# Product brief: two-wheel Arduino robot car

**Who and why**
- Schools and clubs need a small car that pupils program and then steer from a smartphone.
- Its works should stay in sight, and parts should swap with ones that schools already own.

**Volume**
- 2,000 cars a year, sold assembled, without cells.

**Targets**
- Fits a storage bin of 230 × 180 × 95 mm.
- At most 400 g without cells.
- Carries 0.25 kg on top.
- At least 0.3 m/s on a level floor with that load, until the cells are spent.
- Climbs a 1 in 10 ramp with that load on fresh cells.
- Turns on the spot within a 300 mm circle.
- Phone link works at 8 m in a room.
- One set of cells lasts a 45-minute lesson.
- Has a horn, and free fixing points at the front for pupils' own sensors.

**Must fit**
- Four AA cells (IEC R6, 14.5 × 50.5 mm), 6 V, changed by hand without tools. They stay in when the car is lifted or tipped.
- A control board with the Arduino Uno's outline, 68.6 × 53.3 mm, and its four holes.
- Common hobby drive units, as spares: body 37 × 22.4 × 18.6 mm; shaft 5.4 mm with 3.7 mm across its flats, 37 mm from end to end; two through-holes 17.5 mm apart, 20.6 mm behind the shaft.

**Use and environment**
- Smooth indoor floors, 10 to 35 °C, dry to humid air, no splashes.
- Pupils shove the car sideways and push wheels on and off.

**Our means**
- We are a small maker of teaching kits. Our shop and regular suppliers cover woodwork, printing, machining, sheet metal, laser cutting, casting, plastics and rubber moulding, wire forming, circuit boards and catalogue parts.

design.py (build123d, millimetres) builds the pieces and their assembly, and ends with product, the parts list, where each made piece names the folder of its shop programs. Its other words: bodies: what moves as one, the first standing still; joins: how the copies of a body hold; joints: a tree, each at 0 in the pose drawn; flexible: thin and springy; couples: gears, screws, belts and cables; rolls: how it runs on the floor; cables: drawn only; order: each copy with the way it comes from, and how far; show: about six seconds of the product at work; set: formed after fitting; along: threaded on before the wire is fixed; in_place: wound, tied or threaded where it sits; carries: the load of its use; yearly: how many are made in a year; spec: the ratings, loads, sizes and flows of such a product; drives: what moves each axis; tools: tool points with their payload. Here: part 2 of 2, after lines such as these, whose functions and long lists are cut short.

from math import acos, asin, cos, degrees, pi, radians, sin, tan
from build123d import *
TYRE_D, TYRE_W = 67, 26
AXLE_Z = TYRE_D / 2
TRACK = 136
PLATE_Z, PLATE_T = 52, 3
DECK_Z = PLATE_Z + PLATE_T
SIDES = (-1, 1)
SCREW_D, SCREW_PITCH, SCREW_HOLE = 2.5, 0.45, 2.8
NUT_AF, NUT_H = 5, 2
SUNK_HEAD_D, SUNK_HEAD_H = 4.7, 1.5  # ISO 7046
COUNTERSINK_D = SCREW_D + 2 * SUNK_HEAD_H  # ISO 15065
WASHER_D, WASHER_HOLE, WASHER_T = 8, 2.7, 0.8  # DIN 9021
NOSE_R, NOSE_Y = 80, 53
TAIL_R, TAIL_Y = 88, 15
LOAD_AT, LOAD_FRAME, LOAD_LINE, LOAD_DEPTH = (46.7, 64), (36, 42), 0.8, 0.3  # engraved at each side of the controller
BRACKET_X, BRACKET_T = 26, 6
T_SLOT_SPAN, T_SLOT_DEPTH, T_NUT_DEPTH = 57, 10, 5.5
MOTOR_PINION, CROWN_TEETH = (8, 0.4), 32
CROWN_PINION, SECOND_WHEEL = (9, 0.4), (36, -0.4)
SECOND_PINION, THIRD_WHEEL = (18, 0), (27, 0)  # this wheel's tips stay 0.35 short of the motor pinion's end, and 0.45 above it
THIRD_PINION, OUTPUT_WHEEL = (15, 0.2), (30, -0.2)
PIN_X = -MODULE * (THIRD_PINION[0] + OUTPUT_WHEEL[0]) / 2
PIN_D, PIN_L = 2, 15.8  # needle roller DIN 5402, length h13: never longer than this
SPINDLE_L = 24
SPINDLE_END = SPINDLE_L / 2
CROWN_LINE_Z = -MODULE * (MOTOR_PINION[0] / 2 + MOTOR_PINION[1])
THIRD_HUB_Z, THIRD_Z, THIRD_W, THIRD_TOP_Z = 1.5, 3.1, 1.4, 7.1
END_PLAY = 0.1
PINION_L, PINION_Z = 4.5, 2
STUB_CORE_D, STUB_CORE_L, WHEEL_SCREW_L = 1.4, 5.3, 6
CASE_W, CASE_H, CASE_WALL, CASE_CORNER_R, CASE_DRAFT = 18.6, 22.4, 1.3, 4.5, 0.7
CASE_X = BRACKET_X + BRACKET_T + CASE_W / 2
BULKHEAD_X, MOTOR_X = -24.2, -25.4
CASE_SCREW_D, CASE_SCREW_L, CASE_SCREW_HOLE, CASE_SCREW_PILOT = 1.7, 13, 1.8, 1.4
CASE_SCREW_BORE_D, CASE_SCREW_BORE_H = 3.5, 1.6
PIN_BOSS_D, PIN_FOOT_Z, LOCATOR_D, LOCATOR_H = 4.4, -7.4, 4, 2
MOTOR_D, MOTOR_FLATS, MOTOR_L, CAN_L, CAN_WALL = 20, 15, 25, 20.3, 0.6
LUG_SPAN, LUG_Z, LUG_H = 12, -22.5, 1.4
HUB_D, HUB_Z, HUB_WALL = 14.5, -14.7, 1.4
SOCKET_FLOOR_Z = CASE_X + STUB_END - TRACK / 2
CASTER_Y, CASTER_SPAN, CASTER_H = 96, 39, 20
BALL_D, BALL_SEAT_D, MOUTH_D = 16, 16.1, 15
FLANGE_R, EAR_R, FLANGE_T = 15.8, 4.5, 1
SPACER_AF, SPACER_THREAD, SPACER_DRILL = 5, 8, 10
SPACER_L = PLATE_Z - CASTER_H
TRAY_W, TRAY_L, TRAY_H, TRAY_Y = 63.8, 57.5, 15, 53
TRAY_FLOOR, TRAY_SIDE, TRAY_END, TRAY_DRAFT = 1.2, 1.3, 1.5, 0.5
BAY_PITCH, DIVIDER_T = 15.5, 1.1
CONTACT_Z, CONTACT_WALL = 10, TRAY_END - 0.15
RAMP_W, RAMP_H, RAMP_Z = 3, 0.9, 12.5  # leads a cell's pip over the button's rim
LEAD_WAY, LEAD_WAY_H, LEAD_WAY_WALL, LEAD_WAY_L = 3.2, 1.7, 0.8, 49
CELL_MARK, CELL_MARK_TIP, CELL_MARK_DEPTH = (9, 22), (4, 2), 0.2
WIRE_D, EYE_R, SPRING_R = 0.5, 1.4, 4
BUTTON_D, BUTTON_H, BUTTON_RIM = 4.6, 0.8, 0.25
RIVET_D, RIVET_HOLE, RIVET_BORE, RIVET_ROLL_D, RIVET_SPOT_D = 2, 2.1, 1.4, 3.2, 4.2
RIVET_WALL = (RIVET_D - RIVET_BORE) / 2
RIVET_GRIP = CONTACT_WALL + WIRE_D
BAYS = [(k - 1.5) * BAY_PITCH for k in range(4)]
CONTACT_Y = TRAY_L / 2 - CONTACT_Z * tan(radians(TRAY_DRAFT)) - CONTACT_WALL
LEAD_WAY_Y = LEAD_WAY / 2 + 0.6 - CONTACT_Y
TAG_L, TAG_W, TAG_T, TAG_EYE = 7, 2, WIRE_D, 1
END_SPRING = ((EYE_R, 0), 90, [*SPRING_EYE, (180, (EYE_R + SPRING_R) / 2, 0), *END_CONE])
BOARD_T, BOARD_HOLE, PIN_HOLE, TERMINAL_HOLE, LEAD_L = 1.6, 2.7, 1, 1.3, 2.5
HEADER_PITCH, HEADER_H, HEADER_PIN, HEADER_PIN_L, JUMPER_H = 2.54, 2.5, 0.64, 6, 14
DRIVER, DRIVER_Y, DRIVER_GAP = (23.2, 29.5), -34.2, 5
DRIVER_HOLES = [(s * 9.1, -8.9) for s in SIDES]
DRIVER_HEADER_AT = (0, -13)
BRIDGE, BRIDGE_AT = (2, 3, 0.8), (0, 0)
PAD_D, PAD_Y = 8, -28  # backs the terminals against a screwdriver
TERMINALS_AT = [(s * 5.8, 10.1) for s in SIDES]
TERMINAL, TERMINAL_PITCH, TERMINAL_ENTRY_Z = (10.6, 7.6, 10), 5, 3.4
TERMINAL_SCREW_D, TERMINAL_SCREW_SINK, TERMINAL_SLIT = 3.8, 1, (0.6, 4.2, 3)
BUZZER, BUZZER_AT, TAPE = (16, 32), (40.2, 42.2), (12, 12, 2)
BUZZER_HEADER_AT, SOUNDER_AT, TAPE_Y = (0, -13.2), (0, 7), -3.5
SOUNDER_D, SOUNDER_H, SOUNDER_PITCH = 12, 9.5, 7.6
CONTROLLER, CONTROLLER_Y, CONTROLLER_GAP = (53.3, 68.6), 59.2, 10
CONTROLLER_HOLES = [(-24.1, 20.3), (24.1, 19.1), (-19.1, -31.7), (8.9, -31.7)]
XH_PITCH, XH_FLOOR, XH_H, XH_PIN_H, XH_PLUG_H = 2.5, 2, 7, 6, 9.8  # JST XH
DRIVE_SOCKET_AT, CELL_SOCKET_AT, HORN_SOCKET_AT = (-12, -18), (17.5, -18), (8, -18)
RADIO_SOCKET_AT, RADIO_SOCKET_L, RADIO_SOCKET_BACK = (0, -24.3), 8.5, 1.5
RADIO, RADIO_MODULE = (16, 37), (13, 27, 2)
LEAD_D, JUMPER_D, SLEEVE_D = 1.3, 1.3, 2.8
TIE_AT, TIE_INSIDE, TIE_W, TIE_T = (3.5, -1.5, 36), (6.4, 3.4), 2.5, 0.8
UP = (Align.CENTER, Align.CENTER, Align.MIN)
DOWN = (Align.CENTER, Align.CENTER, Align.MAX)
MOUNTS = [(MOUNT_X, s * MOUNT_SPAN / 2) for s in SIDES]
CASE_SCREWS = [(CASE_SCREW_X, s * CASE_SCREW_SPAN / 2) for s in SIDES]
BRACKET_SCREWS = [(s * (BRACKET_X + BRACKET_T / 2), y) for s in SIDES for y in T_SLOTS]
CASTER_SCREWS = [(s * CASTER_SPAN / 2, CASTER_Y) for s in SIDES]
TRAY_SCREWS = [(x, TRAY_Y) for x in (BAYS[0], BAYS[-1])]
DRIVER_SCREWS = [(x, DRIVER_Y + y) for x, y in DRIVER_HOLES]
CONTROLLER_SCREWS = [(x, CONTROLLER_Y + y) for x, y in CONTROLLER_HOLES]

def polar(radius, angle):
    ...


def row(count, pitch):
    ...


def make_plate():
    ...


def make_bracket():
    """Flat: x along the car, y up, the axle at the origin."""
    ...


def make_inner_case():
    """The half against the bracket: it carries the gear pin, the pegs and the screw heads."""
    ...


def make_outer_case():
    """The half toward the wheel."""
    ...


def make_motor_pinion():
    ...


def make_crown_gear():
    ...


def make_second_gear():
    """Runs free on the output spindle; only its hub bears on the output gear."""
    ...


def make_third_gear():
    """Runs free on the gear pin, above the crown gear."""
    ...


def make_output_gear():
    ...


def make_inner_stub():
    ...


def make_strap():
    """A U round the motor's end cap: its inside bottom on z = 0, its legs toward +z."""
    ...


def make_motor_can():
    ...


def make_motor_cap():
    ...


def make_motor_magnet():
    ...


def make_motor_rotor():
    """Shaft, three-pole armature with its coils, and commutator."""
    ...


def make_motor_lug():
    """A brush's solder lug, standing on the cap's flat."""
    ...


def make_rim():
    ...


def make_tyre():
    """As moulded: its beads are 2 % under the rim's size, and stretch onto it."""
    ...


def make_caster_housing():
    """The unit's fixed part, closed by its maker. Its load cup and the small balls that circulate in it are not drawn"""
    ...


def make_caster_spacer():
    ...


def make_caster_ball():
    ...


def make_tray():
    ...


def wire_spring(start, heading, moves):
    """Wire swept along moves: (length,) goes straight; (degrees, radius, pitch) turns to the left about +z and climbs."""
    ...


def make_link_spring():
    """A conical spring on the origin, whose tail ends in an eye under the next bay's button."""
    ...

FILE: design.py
def make_end_spring():
    """The minus pole: a conical spring that is riveted by an eye in its middle, on top of the black lead's tag."""
    return wire_spring(*END_SPRING)


def contact_rivet(tail_d, tail_h):
    """A domed head on a shank with a hollow tail."""
    with BuildPart() as rivet:
        with BuildSketch(Plane.XZ):
            with BuildLine():
                TangentArc((0, BUTTON_H), (BUTTON_D / 2, BUTTON_RIM), tangent=(1, 0))
                Polyline((BUTTON_D / 2, BUTTON_RIM), (BUTTON_D / 2, 0), (RIVET_D / 2, 0), (RIVET_D / 2, -RIVET_GRIP), (0, -RIVET_GRIP), (0, BUTTON_H))
            make_face()
        revolve(axis=Axis.Z)
        with Locations((0, 0, -RIVET_GRIP)):
            Cylinder(tail_d / 2, tail_h, align=DOWN)
        with Locations((0, 0, RIVET_WALL - RIVET_GRIP)):
            Cylinder(RIVET_BORE / 2, RIVET_WALL + tail_h, align=DOWN, mode=Mode.SUBTRACT)
    return rivet.part


def make_contact_rivet():
    """As set, with its thin tail rolled over outside the tray; its head is the button that a cell's plus pole bears on."""
    return contact_rivet(RIVET_ROLL_D, RIVET_WALL)


def make_solder_tag():
    """Its lead is soldered into the eye before it is riveted in."""
    with BuildPart() as tag:
        with BuildSketch():
            Circle(BUTTON_D / 2)
            Rectangle(TAG_W, TAG_L, align=(Align.CENTER, Align.MAX))
            Circle(RIVET_HOLE / 2, mode=Mode.SUBTRACT)
            with Locations((0, TAG_W / 2 - TAG_L)):
                Circle(TAG_EYE / 2, mode=Mode.SUBTRACT)
        extrude(amount=TAG_T)
    return tag.part


# ---------------------------------------------------------------- boards, and the bought parts that stand on them


def header_pins(at, count, pitch=HEADER_PITCH):
    return [(at[0] + x, at[1]) for x in row(count, pitch)]


def bare_board(size, holes, pins):
    with BuildPart() as board:
        with BuildSketch():
            Rectangle(*size)
            for places, diameter in ((holes, BOARD_HOLE), *pins):
                if places:
                    with Locations(*places):
                        Circle(diameter / 2, mode=Mode.SUBTRACT)
        extrude(amount=BOARD_T)
    return board.part


def make_driver_board():
    terminal_pins = [pin for at in TERMINALS_AT for pin in header_pins(at, 2, TERMINAL_PITCH)]
    return bare_board(DRIVER, DRIVER_HOLES, [(header_pins(DRIVER_HEADER_AT, 6), PIN_HOLE), (terminal_pins, TERMINAL_HOLE)])


def make_bridge():
    """The chip that switches both motors."""
    with BuildPart() as bridge:
        Box(*BRIDGE, align=UP)
    return bridge.part


def make_buzzer_board():
    return bare_board(BUZZER, [], [(header_pins(BUZZER_HEADER_AT, 3) + header_pins(SOUNDER_AT, 2, SOUNDER_PITCH), PIN_HOLE)])


def make_controller_board():
    sockets = header_pins(DRIVE_SOCKET_AT, 6, XH_PITCH) + header_pins(CELL_SOCKET_AT, 2, XH_PITCH) + header_pins(HORN_SOCKET_AT, 2, XH_PITCH)
    return bare_board(CONTROLLER, CONTROLLER_HOLES, [(sockets + header_pins(RADIO_SOCKET_AT, 4), PIN_HOLE)])


def make_header(count):
    with BuildPart() as header:
        Box(count * HEADER_PITCH, HEADER_PITCH, HEADER_H, align=UP)
        with Locations((0, 0, -LEAD_L)), GridLocations(HEADER_PITCH, 1, count, 1):
            Box(HEADER_PIN, HEADER_PIN, LEAD_L + HEADER_H + HEADER_PIN_L, align=UP)
    return header.part


def make_jumper_plug():
    with BuildPart() as plug:
        Box(HEADER_PITCH - 0.04, HEADER_PITCH - 0.04, JUMPER_H, align=UP)
        Box(HEADER_PIN - 0.02, HEADER_PIN - 0.02, HEADER_PIN_L + 1, align=UP, mode=Mode.SUBTRACT)
        with Locations((0, 0, JUMPER_H)):
            Box(JUMPER_D + 0.4, JUMPER_D + 0.4, JUMPER_H - HEADER_PIN_L, align=DOWN, mode=Mode.SUBTRACT)
        with Locations((0, HEADER_PITCH / 2, JUMPER_H / 2)):
            Box(1.4, 0.4, 3, mode=Mode.SUBTRACT)
    return plug.part


def make_terminal():
    """Two-way screw terminal with captive screws; the wires enter from +y."""
    width, depth, height = TERMINAL
    with BuildPart() as terminal:
        with BuildSketch(Plane.YZ):
            Polygon((-depth / 2, 0), (depth / 2, 0), (depth / 2, 0.6 * height), (depth / 2 - 1.2, height), (0.8 - depth / 2, height), (-depth / 2, 0.6 * height), align=None)
        extrude(amount=width / 2, both=True)
        with Locations((0, 0, height)):
            Box(*TERMINAL_SLIT, align=DOWN, mode=Mode.SUBTRACT)
        with GridLocations(TERMINAL_PITCH, 1, 2, 1):
            Cylinder(0.5, LEAD_L, align=DOWN)
            with Locations((0, 0, height)):
                Hole(TERMINAL_SCREW_D / 2 - 0.25, TERMINAL_SCREW_SINK)
            with Locations((0, 0, height - TERMINAL_SCREW_SINK)):
                Cylinder(TERMINAL_SCREW_D / 2, 1, align=DOWN, mode=Mode.SUBTRACT)
            with Locations((0, depth / 2, TERMINAL_ENTRY_Z)):
                Box(3.2, depth + 2, 3.6, mode=Mode.SUBTRACT)
    return terminal.part


def make_terminal_screw():
    """The head of a terminal's clamping screw."""
    with BuildPart() as head:
        Cylinder(TERMINAL_SCREW_D / 2, 1, align=UP)
        with Locations((0, 0, 1)), PolarLocations(0, 2, angular_range=180):
            Box(2.8, 0.6, 1, mode=Mode.SUBTRACT)
    return head.part


def make_sounder():
    with BuildPart() as sounder:
        Cylinder(SOUNDER_D / 2, SOUNDER_H, align=UP)
        fillet(sounder.edges().group_by(Axis.Z)[-1], 0.4)
        with Locations((0, 0, SOUNDER_H)):
            Hole(1, 2)
        with GridLocations(SOUNDER_PITCH, 1, 2, 1):
            Cylinder(0.3, LEAD_L, align=DOWN)
    return sounder.part


def make_sounder_seal():
    with BuildPart() as seal:
        with BuildSketch():
            Circle(SOUNDER_D / 2 - 0.5)
            with Locations(polar(SOUNDER_D / 2 - 0.4, -20)):
                Circle(2.7)
        extrude(amount=0.15)
    return seal.part


def make_foam_tape():
    with BuildPart() as tape:
        Box(*TAPE, align=UP)
    return tape.part


def make_xh_socket(count):
    """JST XH shrouded header; the slot in its +y wall keys the plug."""
    with BuildPart() as socket:
        Box((count + 1) * XH_PITCH, 5.8, XH_H, align=UP)
        with Locations((0, 0, XH_FLOOR)):
            Box(count * XH_PITCH + 0.8, 4.1, XH_H, align=UP, mode=Mode.SUBTRACT)
            Box(1.2, 4, XH_H, align=(Align.CENTER, Align.MIN, Align.MIN), mode=Mode.SUBTRACT)
        with Locations((0, 0, -LEAD_L)), GridLocations(XH_PITCH, 1, count, 1):
            Box(HEADER_PIN, HEADER_PIN, LEAD_L + XH_PIN_H, align=UP)
    return socket.part


def make_xh_plug(count):
    with BuildPart() as plug:
        with Locations((0, 0, XH_FLOOR)):
            Box(count * XH_PITCH + 0.7, 4, XH_PLUG_H - XH_FLOOR, align=UP)
            Box(1, 2.7, XH_H - XH_FLOOR, align=(Align.CENTER, Align.MIN, Align.MIN))
        with GridLocations(XH_PITCH, 1, count, 1):
            Box(HEADER_PIN - 0.02, HEADER_PIN - 0.02, XH_H - 0.5, align=UP, mode=Mode.SUBTRACT)
            with Locations((0, 0, XH_PLUG_H)):
                Box(1.8, 1.8, XH_PLUG_H - XH_PIN_H, align=DOWN, mode=Mode.SUBTRACT)
    return plug.part


def make_radio_socket():
    """Right-angle socket strip, its mouth toward -y."""
    with BuildPart() as socket:
        with Locations((0, -RADIO_SOCKET_BACK, 0)):
            Box(4 * HEADER_PITCH, RADIO_SOCKET_L, HEADER_PITCH, align=(Align.CENTER, Align.MAX, Align.MIN))
        with Locations((0, 0, HEADER_PITCH / 2)), GridLocations(HEADER_PITCH, 1, 4, 1):
            Box(HEADER_PIN, HEADER_PIN, LEAD_L + HEADER_PITCH / 2, align=DOWN)
            with Locations((0, HEADER_PIN / 2, 0)):
                Box(HEADER_PIN, RADIO_SOCKET_BACK + HEADER_PIN, HEADER_PIN, align=(Align.CENTER, Align.MAX, Align.CENTER))
            with Locations((0, -RADIO_SOCKET_BACK - RADIO_SOCKET_L, 0)):
                Box(HEADER_PIN - 0.02, 2 * HEADER_PIN_L + 1, HEADER_PIN - 0.02, mode=Mode.SUBTRACT)
    return socket.part


def make_radio():
    """HC-06 module on its carrier: its four pins point to +y from the origin."""
    back = (Align.CENTER, Align.MAX, Align.MIN)
    with BuildPart() as radio:
        with Locations((0, 0, -HEADER_PITCH / 2)):
            Box(4 * HEADER_PITCH, HEADER_H, HEADER_PITCH, align=back)
        with Locations((0, 0, -HEADER_PITCH / 2 - BOARD_T)):
            Box(*RADIO, BOARD_T, align=back)
        with Locations((0, RADIO_MODULE[1] - RADIO[1] + 1, -HEADER_PITCH / 2)):
            Box(*RADIO_MODULE, align=back)
        with GridLocations(HEADER_PITCH, 1, 4, 1):
            Box(HEADER_PIN, HEADER_PIN_L, HEADER_PIN, align=(Align.CENTER, Align.MIN, Align.CENTER))
    return radio.part


def make_cable_tie():
    with BuildPart() as tie:
        with BuildSketch():
            RectangleRounded(TIE_INSIDE[0] + 2 * TIE_T, TIE_INSIDE[1] + 2 * TIE_T, 1 + TIE_T)
            RectangleRounded(*TIE_INSIDE, 1, mode=Mode.SUBTRACT)
        extrude(amount=TIE_W / 2, both=True)
        with Locations((-TIE_INSIDE[0] / 2 - TIE_T, 0)):
            Box(2.5, 3, TIE_W + 1, align=(Align.MAX, Align.CENTER, Align.CENTER))
    return tie.part


# ---------------------------------------------------------------- standard parts: a screw's head bears on z = 0


def shank(diameter, length, point):
    """Half section of a screw's shank, with its point."""
    with BuildSketch(Plane.XZ) as section:
        Polygon((0, 0), (0, -length), (point[0] / 2, -length), (diameter / 2, point[1] - length), (diameter / 2, 0), align=None)
    return section.sketch


def make_cross_screw(length, diameter=SCREW_D, head=(5, 2.1), point=(1.9, 0.3), flange=None):
    with BuildPart() as screw:
        Cylinder(head[0] / 2, head[1], align=UP)
        fillet(screw.edges().group_by(Axis.Z)[-1], head[1] / 2)
        if flange:
            Cylinder(flange[0] / 2, flange[1], align=UP)
        with Locations((0, 0, head[1])), PolarLocations(0, 2, angular_range=180):
            Box(0.55 * head[0], 0.13 * head[0], 1.2 * head[1], mode=Mode.SUBTRACT)
        revolve(shank(diameter, length, point), Axis.Z)
    return screw.part


def make_slotted_screw(length):
    """ISO 1580."""
    with BuildPart() as screw:
        Cylinder(2.4, 1.6, align=UP)
        fillet(screw.edges().group_by(Axis.Z)[-1], 0.5)
        with Locations((0, 0, 1.6)):
            Box(5, 0.7, 1.4, mode=Mode.SUBTRACT)
        revolve(shank(SCREW_D, length, (1.9, 0.3)), Axis.Z)
    return screw.part


def make_sunk_screw(length):
    """ISO 7046; the top of its head is on z = 0."""
    with BuildPart() as screw:
        Cone(SCREW_D / 2, COUNTERSINK_D / 2, SUNK_HEAD_H, align=DOWN)
        Cylinder(SUNK_HEAD_D / 2, SUNK_HEAD_H, align=DOWN, mode=Mode.INTERSECT)
        revolve(shank(SCREW_D, length, (1.9, 0.3)), Axis.Z)
        with PolarLocations(0, 2, angular_range=180):
            Box(2.4, 0.6, 1.6, mode=Mode.SUBTRACT)
    return screw.part


def make_nut(height=NUT_H):
    with BuildPart() as nut:
        with BuildSketch():
            RegularPolygon(NUT_AF / 2, 6, major_radius=False)
        extrude(amount=height)
        with BuildSketch(Plane.XZ):
            Polygon((SCREW_D / 2, 0), (NUT_AF / 2, 0), (NUT_AF / 2 + 0.5, 0.3), (NUT_AF / 2 + 0.5, height - 0.3), (NUT_AF / 2, height), (SCREW_D / 2, height), align=None)
        revolve(axis=Axis.Z, mode=Mode.INTERSECT)
    return nut.part


def make_washer():
    with BuildPart() as washer:
        Cylinder(WASHER_D / 2, WASHER_T, align=UP)
        Hole(WASHER_HOLE / 2)
    return washer.part


def make_board_pad():
    with BuildPart() as pad:
        Cylinder(PAD_D / 2, DRIVER_GAP, align=DOWN)
    return pad.part


def make_nylon_spacer():
    with BuildPart() as spacer:
        Cylinder(2.4, DRIVER_GAP, align=UP)
        Hole(BOARD_HOLE / 2)
    return spacer.part


def make_dowel(length):
    with BuildPart() as dowel:
        Cylinder(PIN_D / 2, length, align=UP)
        chamfer(dowel.edges().filter_by(GeomType.CIRCLE), 0.2)
    return dowel.part


# ---------------------------------------------------------------- places

FLIP = Rot(0, 180, 0)
GEARBOX = {s: Location(Plane((s * CASE_X, 0, AXLE_Z), (0, 1, 0), (s, 0, 0))) for s in SIDES}
INNER = {s: GEARBOX[s] * Rot(180, 0, 0) for s in SIDES}
MOTOR = {s: GEARBOX[s] * Location(Plane((MOTOR_X, 0, 0), (0, 1, 0), (1, 0, 0))) for s in SIDES}
WHEEL = {s: GEARBOX[s] * Pos(0, 0, TRACK / 2 - CASE_X) for s in SIDES}
TRAY = Pos(0, TRAY_Y, PLATE_Z) * FLIP
DRIVER_BOARD = Pos(0, DRIVER_Y, PLATE_Z - DRIVER_GAP) * FLIP
BUZZER_BOARD = Pos(*BUZZER_AT, PLATE_Z - TAPE[2]) * FLIP
CONTROLLER_BOARD = Pos(0, CONTROLLER_Y, DECK_Z + CONTROLLER_GAP)


def on(board, at, height=0):
    """A place on a board's part side."""
    return board * Pos(*at, BOARD_T + height)


def end_wall(bay, end):
    """A place on the inside of the tray's tail (-1) or nose (1) wall, z toward the cell; bays count from the -x side of the car."""
    return TRAY * Location(Plane((-BAYS[bay], end * CONTACT_Y, CONTACT_Z), (1, 0, 0), (0, -end, 0)))


def lead(colour, points, d=LEAD_D):
    """A wire on the frame that runs smoothly through the points; a point may bring its own direction."""
    through = []
    for k, point in enumerate(points):
        here = Vector(point[:3])
        ways = [(b - a).normalized() for a, b in ((Vector(points[max(k - 1, 0)][:3]), here), (here, Vector(points[min(k + 1, len(points) - 1)][:3]))) if a != b]
        way = Vector(point[3]) if len(point) > 3 else sum(ways[1:], ways[0])
        through.append(["frame", list(here), list(way.normalized())])
    return {"d": d, "finish": f"{colour} plastic", "through": through}


RISE, FALL = (0, 0, 1), (0, 0, -1)
DRIVER_FACE_Z = PLATE_Z - DRIVER_GAP - BOARD_T
PIN_TIP, JUMPER_TOP = HEADER_H + HEADER_PIN_L, HEADER_H + JUMPER_H
PLUG_TOP_Z = DECK_Z + CONTROLLER_GAP + BOARD_T + XH_PLUG_H


def tied(column, rank):
    """A wire's way through the tie, which holds two ranks of four."""
    return [(TIE_AT[0] + row(4, 1.4)[column], TIE_AT[1] + rank * 0.7, TIE_AT[2] + dz, RISE) for dz in (-TIE_W / 2, 6)]


def into_plug(socket, count, pin, side_x):
    """An arch over the controller's edge, down into a plug."""
    x, y = socket[0] + row(count, XH_PITCH)[pin], CONTROLLER_Y + socket[1]
    return [((side_x + x) / 2, y - 19, PLUG_TOP_Z + 3), (x, y - 7, PLUG_TOP_Z + 8, (0, 1, 0)), (x, y, PLUG_TOP_Z + 1, FALL), (x, y, PLUG_TOP_Z - XH_PLUG_H + XH_PIN_H, FALL)]


def to_plug(socket, count, pin, start_x, start_y, side_x):
    """From the opening out under the radio, and into a plug."""
    side = side_x / abs(side_x)
    return [(start_x, start_y, PLATE_Z + 1), (start_x + side * 5, start_y + 4, DECK_Z + 4), (side_x, start_y + 11, DECK_Z + 9), *into_plug(socket, count, pin, side_x)]


def slack_to_plug(pin):
    """A supply wire's spare length, in a loop on the deck that reaches over the tail slot, and on into the drive plug."""
    z, grown = DECK_Z + 5, 1.4 * pin
    loop = [(-5 + grown, 0, PLATE_Z + 1), (-5 + grown, -8, z), (-5 + grown, -44, z, (0, -1, 0)), (-14.5, -56 - grown, z, (-1, 0, 0)), (-24 - grown, -44, z + grown, (0, 1, 0)), (-21 + 2 * pin, 4, z + 3 + grown)]
    return [*loop, *into_plug(DRIVE_SOCKET_AT, 6, pin, 2 * pin - 20)]


def ribbon(pin, colour, arch, rest):
    x, y, z = row(6, HEADER_PITCH)[pin], DRIVER_Y + DRIVER_HEADER_AT[1], DRIVER_FACE_Z
    return lead(colour, [(x, y, z - PIN_TIP, FALL), (x, y, z - JUMPER_TOP - 1, FALL), *arch, *rest], JUMPER_D)


def motor_leads(s):
    """Red and black from the lugs, through one sleeve over the end cap, round the bracket and under the driver into its terminal."""
    lug_x, lug_y = CASE_X + MOTOR_FLATS / 2 + LUG_H, MOTOR_X + LUG_Z
    entry_y, entry_z = DRIVER_Y + TERMINALS_AT[0][1] + TERMINAL[1] / 2, DRIVER_FACE_Z - TERMINAL_ENTRY_Z
    inner_x, outer_x = (TERMINALS_AT[1][0] + dx for dx in row(2, TERMINAL_PITCH))
    red_x, black_x = (inner_x, outer_x)[::s]
    sleeve = [(49.3, -49.2, 24.6), (43, -49.2, 21.6), (33.5, -49.6, 21.2)]
    under = PLATE_Z - 1.4

    def loop(from_x, to_x):
        return [(from_x, entry_y + 1, under, (0, 1, 0)), ((from_x + to_x) / 2, entry_y + 7.5, (under + entry_z) / 2), (to_x, entry_y + 1, entry_z, (0, -1, 0)), (to_x, entry_y - 3, entry_z, (0, -1, 0))]

    red = [(lug_x + 0.4, lug_y, AXLE_Z - LUG_SPAN / 2), *[(x, y, z - 0.4) for x, y, z in sleeve], (25.5, -49.3, 24), (19.5, -44, 34), (15, -37.5, 45), (11.5, -29, under - 1.4), *loop(red_x + 3 if s > 0 else red_x + 2, red_x)]
    black = [(lug_x + 0.6, lug_y, AXLE_Z + LUG_SPAN / 2), (lug_x + 1.7, lug_y - 1.6, AXLE_Z - 1), *[(x, y, z + 0.4) for x, y, z in sleeve], (28.5, -50.3, 27), (25, -49.2, 38), (19, -43.5, 46), (12, -37, under), (8, -29, under), *loop(black_x + 2.5, black_x)]
    hand = lambda points: [(s * p[0], *p[1:]) for p in points]
    return [lead(RED, hand(red)), lead("black", hand(black)), lead("black", hand(sleeve), SLEEVE_D)]


RED = "#d92b2b"
HORN_PLUGS = [[(BUZZER_AT[0] + s * HEADER_PITCH, BUZZER_AT[1] + BUZZER_HEADER_AT[1], PLATE_Z - TAPE[2] - BOARD_T - drop, FALL) for drop in (PIN_TIP, JUMPER_TOP)] for s in SIDES]
POLE_Y, POLE_Z, FLOOR_Z = TRAY_Y - CONTACT_Y + TAG_T + 0.5, PLATE_Z - CONTACT_Z + TAG_L - TAG_W / 2, PLATE_Z - LEAD_WAY_H / 2
BLACK_WAY, RED_WAY = (TRAY_Y + LEAD_WAY_Y + s * 0.75 for s in SIDES)

if __name__ == "__main__":
    plate, bracket, tray, rim, tyre = make_plate(), make_bracket(), make_tray(), make_rim(), make_tyre()
    inner_case, outer_case, strap = make_inner_case(), make_outer_case(), make_strap()
    pinion, crown_gear, second_gear, third_gear = make_motor_pinion(), make_crown_gear(), make_second_gear(), make_third_gear()
    output_gear, inner_stub, gear_pin, spindle = make_output_gear(), make_inner_stub(), make_dowel(PIN_L), make_dowel(SPINDLE_L)
    can, cap, magnet, rotor, lug = make_motor_can(), make_motor_cap(), make_motor_magnet(), make_motor_rotor(), make_motor_lug()
    link_spring, rivet, solder_tag, caster_spacer = make_link_spring(), make_contact_rivet(), make_solder_tag(), make_caster_spacer()
    terminal, terminal_screw, jumper_plug, small_socket, small_plug = make_terminal(), make_terminal_screw(), make_jumper_plug(), make_xh_socket(2), make_xh_plug(2)
    nut, washer, standoff, nylon_spacer = make_nut(), make_washer(), make_nut(CONTROLLER_GAP), make_nylon_spacer()
    case_screw, wheel_screw = (make_cross_screw(length, CASE_SCREW_D, (3.2, 1.4), (0.3, 1.4)) for length in (CASE_SCREW_L, WHEEL_SCREW_L))
    motor_bolt, caster_screw, sunk_screw = make_slotted_screw(30), make_slotted_screw(8), make_sunk_screw(8)
    bracket_screw, board_screw, nylon_screw = make_cross_screw(12), make_cross_screw(5), make_cross_screw(12)
    tray_screw = make_cross_screw(8, head=(4.6, 1.5), flange=(7, 0.5))
    assembly = Compound(children=[
        Pos(0, 0, PLATE_Z) * plate,  # Plate-1
        *[Location(Plane((x, 0, AXLE_Z), (0, 1, 0), (1, 0, 0))) * bracket for x in (-BRACKET_X - BRACKET_T, BRACKET_X)],  # Bracket
        *[Pos(x, y, DECK_Z) * bracket_screw for x, y in BRACKET_SCREWS],  # Bracket screw
        *[Pos(x, y, PLATE_Z - T_NUT_DEPTH - NUT_H) * nut for x, y in BRACKET_SCREWS],  # Bracket nut
        *[INNER[s] * inner_case for s in SIDES],  # Inner case
        *[GEARBOX[s] * outer_case for s in SIDES],  # Outer case
        *[INNER[s] * Pos(x, y, CASE_W / 2 - CASE_SCREW_BORE_H) * case_screw for s in SIDES for x, y in CASE_SCREWS],  # Case screw
        *[GEARBOX[s] * Pos(PIN_X, 0, PIN_FOOT_Z) * gear_pin for s in SIDES],  # Gear pin
        *[GEARBOX[s] * Pos(PIN_X, 0, 0) * crown_gear for s in SIDES],  # Crown gear
        *[GEARBOX[s] * second_gear for s in SIDES],  # Second gear
        *[GEARBOX[s] * Pos(PIN_X, 0, 0) * third_gear for s in SIDES],  # Third gear
        *[GEARBOX[s] * output_gear for s in SIDES],  # Output gear
        *[GEARBOX[s] * Pos(0, 0, -SPINDLE_END) * spindle for s in SIDES],  # Spindle
        *[INNER[s] * inner_stub for s in SIDES],  # Inner stub
        *[MOTOR[s] * can for s in SIDES],  # Motor can
        *[MOTOR[s] * cap for s in SIDES],  # Motor cap
        *[MOTOR[s] * Rot(0, 0, turn) * magnet for s in SIDES for turn in (0, 180)],  # Motor magnet
        *[MOTOR[s] * Pos(x, MOTOR_FLATS / 2, LUG_Z) * lug for s in SIDES for x in row(2, LUG_SPAN)],  # Motor lug
        *[MOTOR[s] * rotor for s in SIDES],  # Motor rotor
        *[MOTOR[s] * Pos(0, 0, PINION_Z) * pinion for s in SIDES],  # Motor pinion
        *[MOTOR[s] * Pos(0, 0, -MOTOR_L) * Rot(0, 0, 90) * strap for s in SIDES],  # Strap
        *[GEARBOX[s] * Pos(x, y, CASE_W / 2) * Rot(0, 0, 70) * motor_bolt for s in SIDES for x, y in MOUNTS],  # Motor bolt
        *[INNER[s] * Pos(x, -y, CASE_W / 2 + BRACKET_T) * nut for s in SIDES for x, y in MOUNTS],  # Motor nut
        *[WHEEL[s] * rim for s in SIDES],  # Rim
        *[WHEEL[s] * Rot(0, 0, -s * 90) * tyre for s in SIDES],  # Tyre
        *[WHEEL[s] * Pos(0, 0, SOCKET_FLOOR_Z + HUB_WALL) * wheel_screw for s in SIDES],  # Wheel screw
        Pos(0, CASTER_Y, CASTER_H) * FLIP * make_caster_housing(),  # Caster housing-1
        Pos(0, CASTER_Y, BALL_D / 2) * make_caster_ball(),  # Caster ball-1
        *[Pos(x, y, CASTER_H) * caster_spacer for x, y in CASTER_SCREWS],  # Caster spacer
        *[Pos(x, y, CASTER_H - FLANGE_T) * Rot(0, 0, turn) * FLIP * caster_screw for (x, y), turn in zip(CASTER_SCREWS, (25, -45))],  # Caster screw
        *[Pos(x, y, DECK_Z + WASHER_T) * caster_screw for x, y in CASTER_SCREWS],  # Caster screw
        *[Pos(x, y, DECK_Z) * washer for x, y in CASTER_SCREWS],  # Caster washer
        TRAY * tray,  # Cell tray-1
        *[end_wall(bay, end) * link_spring for bay, end in ((1, 1), (2, -1), (3, 1))],  # Link spring
        end_wall(0, -1) * Pos(0, 0, TAG_T) * make_end_spring(),  # End spring-1
        *[end_wall(bay, -1) * Rot(0, 0, 180) * solder_tag for bay in (3, 0)],  # Solder tag
        *[end_wall(bay, -SIDES[bay % 2]) * Pos(0, 0, WIRE_D) * rivet for bay in range(4)],  # Contact rivet
        end_wall(0, -1) * Pos(0, 0, TAG_T + WIRE_D) * rivet,  # Contact rivet-5
        *[Pos(x, y, PLATE_Z - TRAY_FLOOR + CELL_MARK_DEPTH) * FLIP * tray_screw for x, y in TRAY_SCREWS],  # Tray screw
        *[Pos(x, y, DECK_Z) * nut for x, y in TRAY_SCREWS],  # Tray nut
        DRIVER_BOARD * make_driver_board(),  # Driver board-1
        on(DRIVER_BOARD, BRIDGE_AT) * make_bridge(),  # Bridge-1
        on(DRIVER_BOARD, DRIVER_HEADER_AT) * make_header(6),  # Driver header-1
        *[on(DRIVER_BOARD, at) * terminal for at in TERMINALS_AT],  # Terminal
        *[on(DRIVER_BOARD, pin, TERMINAL[2] - TERMINAL_SCREW_SINK - 1) * terminal_screw for at in TERMINALS_AT for pin in header_pins(at, 2, TERMINAL_PITCH)],  # Terminal screw
        *[on(DRIVER_BOARD, pin, HEADER_H) * jumper_plug for pin in header_pins(DRIVER_HEADER_AT, 6)],  # Jumper plug
        *[Pos(x, y, PLATE_Z - DRIVER_GAP) * nylon_spacer for x, y in DRIVER_SCREWS],  # Nylon spacer
        Pos(0, PAD_Y, PLATE_Z) * make_board_pad(),  # Board pad-1
        *[Pos(x, y, DRIVER_FACE_Z) * FLIP * nylon_screw for x, y in DRIVER_SCREWS],  # Nylon screw
        *[Pos(x, y, DECK_Z) * nut for x, y in DRIVER_SCREWS],  # Nylon nut
        BUZZER_BOARD * make_buzzer_board(),  # Buzzer board-1
        BUZZER_BOARD * Pos(0, TAPE_Y, -TAPE[2]) * make_foam_tape(),  # Foam tape-1
        on(BUZZER_BOARD, BUZZER_HEADER_AT) * make_header(3),  # Buzzer header-1
        on(BUZZER_BOARD, SOUNDER_AT) * make_sounder(),  # Sounder-1
        on(BUZZER_BOARD, SOUNDER_AT, SOUNDER_H) * make_sounder_seal(),  # Sounder seal-1
        *[on(BUZZER_BOARD, pin, HEADER_H) * jumper_plug for pin in header_pins(BUZZER_HEADER_AT, 3)[::2]],  # Jumper plug
        CONTROLLER_BOARD * make_controller_board(),  # Controller board-1
        *[Pos(x, y, DECK_Z) * standoff for x, y in CONTROLLER_SCREWS],  # Standoff
        *[Pos(x, y, PLATE_Z) * FLIP * sunk_screw for x, y in CONTROLLER_SCREWS],  # Sunk screw
        *[on(CONTROLLER_BOARD, at) * board_screw for at in CONTROLLER_HOLES],  # Board screw
        on(CONTROLLER_BOARD, DRIVE_SOCKET_AT) * make_xh_socket(6),  # Drive socket-1
        on(CONTROLLER_BOARD, DRIVE_SOCKET_AT) * make_xh_plug(6),  # Drive plug-1
        on(CONTROLLER_BOARD, CELL_SOCKET_AT) * small_socket,  # Cell socket-1
        on(CONTROLLER_BOARD, HORN_SOCKET_AT) * small_socket,  # Horn socket-1
        *[on(CONTROLLER_BOARD, at) * small_plug for at in (CELL_SOCKET_AT, HORN_SOCKET_AT)],  # Lead plug
        on(CONTROLLER_BOARD, RADIO_SOCKET_AT) * make_radio_socket(),  # Radio socket-1
        on(CONTROLLER_BOARD, RADIO_SOCKET_AT, HEADER_PITCH / 2) * Pos(0, -RADIO_SOCKET_BACK - RADIO_SOCKET_L) * make_radio(),  # Radio-1
        Pos(TIE_AT) * make_cable_tie(),  # Cable tie-1
    ])


# ---------------------------------------------------------------- the product

HANDS = [(1, -1, "left"), (2, 1, "right")]
YELLOW, WHITE, BLACK = "#e6d51e plastic", "#f2f0e8 plastic", "black plastic"
MOTOR_NAME = "DC motor size 130, 3 to 6 V, 9600 rpm and 1 A stalled at 6 V, knurled shaft"
CASTER_NAME = "ball castor, flanged ball transfer unit CY-15A, 16 mm ball on circulating balls, crimped shut"
TERMINAL_NAME = "screw terminal KF301, 2-way, 5.0 mm, 10 A"


def copies(name, first, last=None):
    return [f"{name}-{k}" for k in range(first, (last or first) + 1)]


def pair(name, n):
    """The two copies on side n."""
    return copies(name, 2 * n - 1, 2 * n)


def made(folder, material, finish):
    return {"folder": folder, "material": material, "finish": finish}


def bought(name, material, finish, grams, **more):
    return {"bought": name, "material": material, "finish": finish, "grams": grams, **more}


def thread(male, start, end):
    return {"male": male, "d": SCREW_D, "pitch": SCREW_PITCH, "from": [0, 0, start], "to": [0, 0, end]}


def put(names, way=None, travel=30):
    return {"put": names, **({"from": way, "travel": travel} if way else {})}


def past_ramp(names, end):
    """Into the tray clear of the ramps, then against its tail (-1) or nose (1) wall."""
    return {"put": names, "path": [[0, -end * (RAMP_H + END_PLAY), 0], [0, 0, -20]]}


def drive_steps(n, s, hand):
    """One gearmotor, built up in its inner case half and bolted to its bracket."""
    out, inward, tail = [s, 0, 0], [-s, 0, 0], [0, -1, 0]
    return [
        {"group": f"{hand} spindle", "steps": [put([f"Inner stub-{n}"]), put([f"Spindle-{n}"], out, 12)]},
        {"group": f"{hand} motor", "steps": [put([f"Motor can-{n}", f"Motor cap-{n}", f"Motor rotor-{n}", *pair("Motor magnet", n), *pair("Motor lug", n)]), put([f"Motor pinion-{n}"], [0, 1, 0], 10)]},
        {"group": f"{hand} gearmotor", "steps": [
            put([f"Inner case-{n}"]), put([f"Gear pin-{n}"], out, 12), put([f"@{hand} spindle"], out),
            *[put([f"{gear}-{n}"], out, 25) for gear in ("Crown gear", "Second gear", "Third gear", "Output gear", "Outer case")],
            put(pair("Case screw", n), inward, 20), put([f"@{hand} motor"], tail), put([f"Strap-{n}"], tail)]},
        {"group": f"{hand} drive", "steps": [
            put([f"Bracket-{n}"]), put([f"@{hand} gearmotor"], out, 20), put(pair("Motor bolt", n), out, 35),
            put(pair("Motor nut", n), inward, 10), put(pair("Bracket nut", n), inward, 10)]},
        {"group": f"{hand} wheel", "steps": [put([f"Rim-{n}"]), put([f"Tyre-{n}"], out)]},
    ]


ABOVE, BELOW = [0, 0, 1], [0, 0, -1]

product = {
    "name": "Two-wheel Arduino robot car",
    "yearly": 2000,
    "pieces": {
        "Plate": made("plate", "MDF", "MDF"),
        "Bracket": made("bracket", "MDF", "#2b2624 MDF"),
        "Inner case": made("inner_case", "ABS", YELLOW),
        "Outer case": made("outer_case", "ABS", YELLOW),
        "Motor pinion": made("motor_pinion", "PA6", WHITE),
        "Crown gear": made("crown_gear", "acetal (POM)", WHITE),
        "Second gear": made("second_gear", "PA6", WHITE),
        "Third gear": made("third_gear", "acetal (POM)", WHITE),
        "Output gear": made("output_gear", "PA6", WHITE),
        "Inner stub": made("inner_stub", "PA6", WHITE),
        "Strap": {**made("strap", "PET", "clear"), "flexible": True},
        "Rim": made("rim", "ABS", YELLOW),
        "Tyre": made("tyre", "rubber NR", "black rubber"),
        "Caster spacer": {**made("caster_spacer", "brass C360", "brass"), "threads": [thread(False, 0, SPACER_THREAD), thread(False, SPACER_L, SPACER_L - SPACER_THREAD)]},
        "Cell tray": made("cell_tray", "PP", BLACK),
        "Link spring": {**made("link_spring", "spring steel", "nickel"), "flexible": True},
        "End spring": {**made("end_spring", "spring steel", "nickel"), "flexible": True},
        "Contact rivet": {**made("contact_rivet", "brass C260", "brass"), "set": True},
        "Driver board": made("driver_board", "FR4", "#15325c plastic"),
        "Buzzer board": made("buzzer_board", "FR4", "#1487d4 plastic"),
        "Controller board": made("controller_board", "FR4", "#15578c plastic"),
        "Motor can": bought(MOTOR_NAME, "steel", "zinc steel", 6.9),
        "Motor cap": bought(MOTOR_NAME, "PA6", BLACK, 1),
        "Motor magnet": bought(MOTOR_NAME, "ferrite", "dark grey plastic", 2),
        "Motor lug": bought(MOTOR_NAME, "brass", "brass", 0.05),
        "Motor rotor": bought(MOTOR_NAME, "steel", "steel", 6),  # its copper, brushes and knurl are not drawn
        "Gear pin": bought(f"hardened needle roller DIN 5402 {PIN_D}x{PIN_L}", "bearing steel 100Cr6", "steel", 0.4),
        "Spindle": bought(f"hardened precision pin {PIN_D}x{SPINDLE_L}, m6, length +-0.05", "bearing steel 100Cr6", "steel", 0.6),

        "Caster housing": bought(CASTER_NAME, "steel", "zinc steel", 22),
        "Caster ball": bought(CASTER_NAME, "bearing steel 100Cr6", "chrome", 16.8),
        "Case screw": {"bought": f"TAPPING {CASE_SCREW_D}x{CASE_SCREW_L}"},
        "Wheel screw": {"bought": f"TAPPING {CASE_SCREW_D}x{WHEEL_SCREW_L}"},
        "Bracket screw": bought("cross-recessed pan head screw ISO 7045 M2.5x12, locking patch", "steel", "zinc steel", 0.7, threads=[thread(True, 0, -12)]),
        "Board screw": {"bought": "ISO7045 M2.5x5"},
        "Bracket nut": {"bought": "ISO4032 M2.5"},
        "Tray nut": {"bought": "ISO4032 M2.5"},
        "Motor nut": {"bought": "ISO4032 M2.5", "finish": "brass"},
        "Motor bolt": bought("slotted pan head screw ISO 1580 M2.5x30, yellow zinc, locking patch", "steel", "brass", 1.2, threads=[thread(True, 0, -30)]),
        "Caster screw": bought("slotted pan head screw ISO 1580 M2.5x8, yellow zinc, locking patch", "steel", "brass", 0.5, threads=[thread(True, 0, -8)]),
        "Caster washer": bought("washer DIN 9021 M2.5", "steel", "zinc steel", 0.3),
        "Board pad": bought(f"self-adhesive nylon board support {PAD_D} x {DRIVER_GAP}", "PA6", "#c8ccd0 plastic", 0.3),
        "Tray screw": bought("cross-recessed washer head screw M2.5x8, locking patch", "steel", "nickel", 0.5, threads=[thread(True, 0, -8)]),
        "Sunk screw": bought("cross-recessed countersunk screw ISO 7046 M2.5x8", "steel", "zinc steel", 0.3, threads=[thread(True, -SUNK_HEAD_H, -8)]),
        "Standoff": bought("hexagon standoff M2.5x10, tapped through", "brass", "brass", 1.4, threads=[thread(False, 0, CONTROLLER_GAP)]),
        "Nylon screw": bought("nylon cross-recessed pan head screw M2.5x12", "PA6", "#c8ccd0 plastic", 0.1, threads=[thread(True, 0, -12)]),
        "Nylon nut": bought("nylon hexagon nut M2.5", "PA6", "#c8ccd0 plastic", 0.05, threads=[thread(False, 0, NUT_H)]),
        "Nylon spacer": bought("nylon spacer 4.8 x 2.7 x 5", "PA6", "#c8ccd0 plastic", 0.1),
        "Solder tag": bought("tinned solder tag for 2 mm rivet", "brass", "brass", 0.1),
        "Bridge": bought("dual motor bridge DRV8835, 2 to 7 V, 1.5 A for each motor", "FR4", BLACK, 0.01),
        "Driver header": bought("pin header 1x6, 2.54 mm, 3 A", "brass", BLACK, 0.4),
        "Buzzer header": bought("pin header 1x3, 2.54 mm, 3 A", "brass", BLACK, 0.2),
        "Jumper plug": bought("jumper wire plug, 1-way, 2.54 mm, 3 A", "PA6", BLACK, 0.15),
        "Terminal": bought(TERMINAL_NAME, "PA6", "#3cb85c plastic", 1.2),
        "Terminal screw": bought(TERMINAL_NAME, "steel", "zinc steel", 0.07),
        "Sounder": bought("active buzzer 12 x 9.5, 5 V 30 mA", "ABS", BLACK, 1.6),
        "Sounder seal": bought("adhesive wash seal 11 mm", "PET", "white plastic", 0.02),  # left on, as the car is sold; it muffles the horn until it is peeled off
        "Foam tape": bought("double-sided foam tape 12 x 12 x 2", "foam", "white foam", 0.05),
        "Drive socket": bought("JST XH socket B6B-XH-A, 3 A", "PA6", WHITE, 0.7),
        "Cell socket": bought("JST XH socket B2B-XH-A, 3 A", "PA6", WHITE, 0.3),
        "Horn socket": bought("JST XH socket B2B-XH-A, 3 A, red", "PA6", f"{RED} plastic", 0.3),
        "Drive plug": bought("JST XH plug XHP-6, 3 A", "PA6", WHITE, 0.6),
        "Lead plug": bought("JST XH plug XHP-2, 3 A", "PA6", WHITE, 0.2),
        "Radio socket": bought("right-angle socket strip 1x4, 2.54 mm", "PA6", BLACK, 0.4),
        "Radio": bought("Bluetooth serial module HC-06, 5 V 40 mA", "FR4", "#15325c plastic", 3.5),
        "Cable tie": bought("cable tie 2.5 mm", "PA6", BLACK, 0.1),
    },
    "bodies": {
        "frame": ["Plate-1"],
        **{f"{hand} {body}": [f"{piece}-{n}" for piece in pieces] for n, s, hand in HANDS for body, pieces in (
            ("wheel", ("Rim", "Tyre", "Wheel screw", "Output gear", "Spindle", "Inner stub")), ("third gear", ("Third gear",)), ("second gear", ("Second gear",)),
            ("crown gear", ("Crown gear",)), ("rotor", ("Motor rotor", "Motor pinion")))},
        "caster ball": ["Caster ball-1"],
    },
    # The motor's knurl bites into its pinion. The spindle carries no torque, and the case keeps both stubs on it. Flats drive each rim, and a screw keeps it on.
    "joins": [
        *[[f"{a}-{n}", f"{b}-{n}", how] for n, s, hand in HANDS for a, b, how in (
            ("Spindle", "Inner stub", "press"), ("Spindle", "Output gear", "press"), ("Motor pinion", "Motor rotor", "press"),
            ("Rim", "Output gear", "press"), ("Tyre", "Rim", "press"), ("Strap", "Inner case", "snap"), ("Strap", "Outer case", "snap"))],
        *[[rivet, "Cell tray-1", "stake"] for rivet in copies("Contact rivet", 1, 5)],
        *[[f"Contact rivet-{k}", held, "stake"] for k, held in enumerate((*copies("Link spring", 1, 3), "Solder tag-1", "End spring-1"), 1)],
        ["Contact rivet-5", "Solder tag-2", "stake"],
        *[[part, "Driver board-1", "solder"] for part in ("Bridge-1", "Driver header-1", *copies("Terminal", 1, 2))],
        *[[part, "Buzzer board-1", "solder"] for part in ("Buzzer header-1", "Sounder-1")],
        *[[part, "Controller board-1", "solder"] for part in ("Drive socket-1", "Cell socket-1", "Horn socket-1", "Radio socket-1")],
        *[[plug, "Driver header-1", "press"] for plug in copies("Jumper plug", 1, 6)],
        *[[plug, "Buzzer header-1", "press"] for plug in copies("Jumper plug", 7, 8)],
        ["Drive plug-1", "Drive socket-1", "press"], ["Lead plug-1", "Cell socket-1", "press"], ["Lead plug-2", "Horn socket-1", "press"], ["Radio-1", "Radio socket-1", "press"],
        ["Sounder seal-1", "Sounder-1", "glue"], ["Foam tape-1", "Buzzer board-1", "glue"], ["Foam tape-1", "Plate-1", "glue"], ["Board pad-1", "Plate-1", "glue"],
    ],
    # Gears and journals run in silicone grease, which is not drawn
    "joints": [
        *[{"name": f"{hand} {body}", "type": "hinge", "on": "frame", "moves": f"{hand} {body}", "at": [s * x, y, AXLE_Z], "axis": axis} for n, s, hand in HANDS for body, x, y, axis in (
            ("wheel", CASE_X, 0, [1, 0, 0]), ("third gear", CASE_X + THIRD_Z, PIN_X, [1, 0, 0]), ("second gear", CASE_X, 0, [1, 0, 0]),
            ("crown gear", CASE_X + CROWN_LINE_Z, PIN_X, [1, 0, 0]), ("rotor", CASE_X, MOTOR_X, [0, 1, 0]))],
        {"name": "caster ball", "type": "ball", "on": "frame", "moves": "caster ball", "at": [0, CASTER_Y, BALL_D / 2], "axis": [1, 0, 0]},
    ],
    "couples": [
        {"follows": f"{hand} {follows}", "drive": f"{hand} {drive}", "ratio": ratio, "between": [f"{a}-{n}", f"{b}-{n}"]} for n, s, hand in HANDS for follows, drive, ratio, a, b in (
            ("third gear", "wheel", -OUTPUT_WHEEL[0] / THIRD_PINION[0], "Third gear", "Output gear"),
            ("second gear", "third gear", -THIRD_WHEEL[0] / SECOND_PINION[0], "Second gear", "Third gear"),
            ("crown gear", "second gear", -SECOND_WHEEL[0] / CROWN_PINION[0], "Crown gear", "Second gear"),
            ("rotor", "crown gear", -s * CROWN_TEETH / MOTOR_PINION[0], "Motor pinion", "Crown gear"))],
    # 2.3 mN m stalled and 9600 rpm with 6 V at the motor, through 48:1 at 73 %; on AA cells the drop in cells and bridge holds a stall to 0.063 N m
    "drives": [{"joint": f"{hand} wheel", "by": [f"Motor can-{n}", f"Motor rotor-{n}"], "rated": 0.03, "peak": 0.08, "speed": 1200, "brake": False} for n, s, hand in HANDS],
    "rolls": {"along": [0, 1, 0], "wheels": [*[[f"{hand} wheel", f"Tyre-{n}"] for n, s, hand in HANDS], ["caster ball.turn", "Caster ball-1"]]},
    "tools": [{"on": "Plate-1", "at": [0, LOAD_AT[1], DECK_Z], "payload_kg": 0.25}],  # the middle of a load shared between the two frames
    "carries": [{"on": ["Plate-1"], "newtons": 2.5}],
    # Rail VM: four alkaline AA cells (not supplied), 6 V down to 4.5 V; red and black leads from the holder's two tags to the cell socket, then on the controller
    # a MOSFET, which the slide switch turns on, a 1.1 A resettable fuse and a MOSFET that blocks reversed cells. Springs 0.37 ohm, the rest 0.25, cells 0.6 fresh and 1.2 spent.
    # Both motors starting or stalled (6 ohm each and 0.3 in the bridge): 1.5 A at VM = 4.2 V on fresh cells, with the 5 V rail's share; on spent ones 1 A at about 2.6 V, and the bridge works from 2 V.
    # Rail +5V: from VM by a step-up converter (from 2 V) and a low-dropout regulator, 0.1 A; it feeds the ATmega328P, the radio (in its socket) and the horn's transistor.
    # The driver gets VM, which feeds its bridge's logic too, and ground by the purple and grey wires, and its inputs by blue and green (left), yellow and orange (right).
    # These inputs may stand only 0.5 V above VM, so on the controller each has 10 kohm in series, then a Schottky diode to VM: at 2.6 V that passes about 0.2 mA. The controller's USB lines have a TVS array at their socket.
    # Horn: red and brown wires from the horn socket to the buzzer board. There is no brake, encoder or stop button; the slide switch cuts the drives.
    "cables": [
        *motor_leads(-1), *motor_leads(1),  # the third of each is a sleeve over the other two, not a core
        ribbon(0, "#2f62c9", [(-3.5, -39, 20.5), (-0.2, -26, 19.5), (1, -12, 22.5)], [*tied(0, -1), *to_plug(DRIVE_SOCKET_AT, 6, 2, -0.5, -2.5, -16)]),
        ribbon(1, "#1fb5a0", [(-1.6, -39, 20.5), (1.2, -26, 19.5), (2.4, -12, 22.5)], [*tied(1, -1), *to_plug(DRIVE_SOCKET_AT, 6, 3, 0.5, -1.2, -14.5)]),
        ribbon(2, "#9a9ca2", [(-1.8, -39.5, 22.6), (-3.4, -28, 24.5), (-5.4, -12, 29.5), (-5.6, 1, 40)], slack_to_plug(0)),
        ribbon(3, "#9a7ab8", [(0.2, -39.5, 22.6), (-2, -28, 24.5), (-4, -12, 29.5), (-4.2, 1, 40)], slack_to_plug(1)),
        ribbon(4, "#e8d030", [(3, -39, 20.5), (2.7, -26, 19.5), (3.8, -12, 22.5)], [*tied(2, -1), *to_plug(DRIVE_SOCKET_AT, 6, 4, 1.5, 0, -13)]),
        ribbon(5, "#f57a20", [(5, -39, 20.5), (4.2, -26, 19.5), (5.2, -12, 22.5)], [*tied(3, -1), *to_plug(DRIVE_SOCKET_AT, 6, 5, 2.5, 1.2, -11.5)]),
        lead(RED, [(BAYS[3], POLE_Y, POLE_Z), (20, BLACK_WAY, 49.5), (BAY_PITCH, RED_WAY, FLOOR_Z, (-1, 0, 0)), (-BAY_PITCH - 3, RED_WAY, FLOOR_Z, (-1, 0, 0)), (-26.5, BLACK_WAY, 48.6), (-29, BLACK_WAY, 44, FALL), (-28.4, 27.2, 32),
                   (-25, 23, 21.5), (-19.5, 13.4, 19), (-12.5, 5.2, 20), (-4.5, -0.4, 25), *tied(0, 1), *to_plug(CELL_SOCKET_AT, 2, 0, 2.5, 3, 17)]),
        lead("black", [(BAYS[0], POLE_Y, POLE_Z), (-20, BLACK_WAY, 49.8), (-BAY_PITCH - 1, BLACK_WAY, FLOOR_Z, (1, 0, 0)), (BAY_PITCH + 3, BLACK_WAY, FLOOR_Z, (1, 0, 0)), (26, POLE_Y, 48.6), (28.6, POLE_Y, 44, FALL), (26.5, 25.8, 34),
                       (20, 18.7, 29.5), (12.3, 9.3, 27.5), (5.5, 2, 28.5), *tied(1, 1), *to_plug(CELL_SOCKET_AT, 2, 1, 3.8, 2, 19)]),
        lead(RED, [*HORN_PLUGS[0], (36.3, 27.5, 22), (33, 22.5, 17), (26, 14.5, 17), (16.5, 5, 21), (8.5, 0, 26.5), *tied(2, 1), *to_plug(HORN_SOCKET_AT, 2, 0, 3, 5, 12)]),
        lead("#8a6a48", [*HORN_PLUGS[1], (40.3, 27.5, 22), (35, 22, 17), (27.7, 14, 17), (18.2, 4.7, 21), (10, -0.4, 26.5), *tied(3, 1), *to_plug(HORN_SOCKET_AT, 2, 1, 4.4, 4, 14)]),
    ],
    "order": [
        *[step for side in HANDS for step in drive_steps(*side)],
        {"group": "cell holder", "steps": [
            put(["Cell tray-1"]), past_ramp(["Link spring-1", "Link spring-3"], 1), past_ramp(["Link spring-2", *copies("Solder tag", 1, 2)], -1), put(["End spring-1"], BELOW, 20),
            put(["Contact rivet-1", "Contact rivet-3"], [0, -1, 0], 8), put(["Contact rivet-2", "Contact rivet-4", "Contact rivet-5"], [0, 1, 0], 16)]},
        {"group": "caster", "steps": [put(["Caster housing-1", "Caster ball-1"]), put(copies("Caster spacer", 1, 2), ABOVE, 10), put(copies("Caster screw", 1, 2), BELOW, 15)]},
        {"group": "driver", "steps": [put(["Driver board-1"]), put(["Bridge-1"], BELOW, 10), put(["Driver header-1"], BELOW, 10), put([*copies("Terminal", 1, 2), *copies("Terminal screw", 1, 4)], BELOW, 10)]},
        {"group": "buzzer", "steps": [put(["Buzzer board-1"]), put(["Buzzer header-1", "Sounder-1"], BELOW, 10), put(["Sounder seal-1"], BELOW, 5), put(["Foam tape-1"], ABOVE, 5)]},
        {"group": "controller", "steps": [put(["Controller board-1"]), put(["Drive socket-1", "Cell socket-1", "Horn socket-1", "Radio socket-1"], ABOVE, 10)]},
        put(["Plate-1"]),
        put(copies("Standoff", 1, 4), ABOVE, 10), put(copies("Sunk screw", 1, 4), BELOW, 12),
        put(["@left drive"], BELOW), put(["@right drive"], BELOW), put(copies("Bracket screw", 1, 4), ABOVE, 15),
        put(["@cell holder"], BELOW), put(copies("Tray screw", 1, 2), BELOW, 25), put(copies("Tray nut", 1, 2), ABOVE, 10),
        put(["@caster"], BELOW), put(copies("Caster washer", 1, 2), ABOVE, 10), put(copies("Caster screw", 3, 4), ABOVE, 12),
        put([*copies("Nylon spacer", 1, 2), "Board pad-1"], BELOW, 10), put(["@driver"], BELOW), put(copies("Nylon screw", 1, 2), BELOW, 25), put(copies("Nylon nut", 1, 2), ABOVE, 10),
        put(["@buzzer"], BELOW),
        put(["@controller"], ABOVE), put(copies("Board screw", 1, 4), ABOVE, 12), put(["Radio-1"], [0, -1, 0], 10),
        put(copies("Jumper plug", 1, 8)[::2], BELOW, 12), put(copies("Jumper plug", 1, 8)[1::2], BELOW, 12), put(["Drive plug-1", *copies("Lead plug", 1, 2)], ABOVE, 12),
        {"put": ["Cable tie-1"], "in_place": "tied"},
        put(["@left wheel"], [-1, 0, 0]), put(["@right wheel"], [1, 0, 0]), *[put([f"Wheel screw-{n}"], [s, 0, 0]) for n, s, hand in HANDS],
    ],
    "show": [{"move": {"roll": 300}, "seconds": 2.5}, {"move": {"roll": -100}, "seconds": 2.5}, {"move": {"roll": 0}, "seconds": 1}],
    "spec": {"grams": 335, "size": [TRACK + TYRE_W, NOSE_Y + NOSE_R + TAIL_R - TAIL_Y, None], "volts": 6},
}
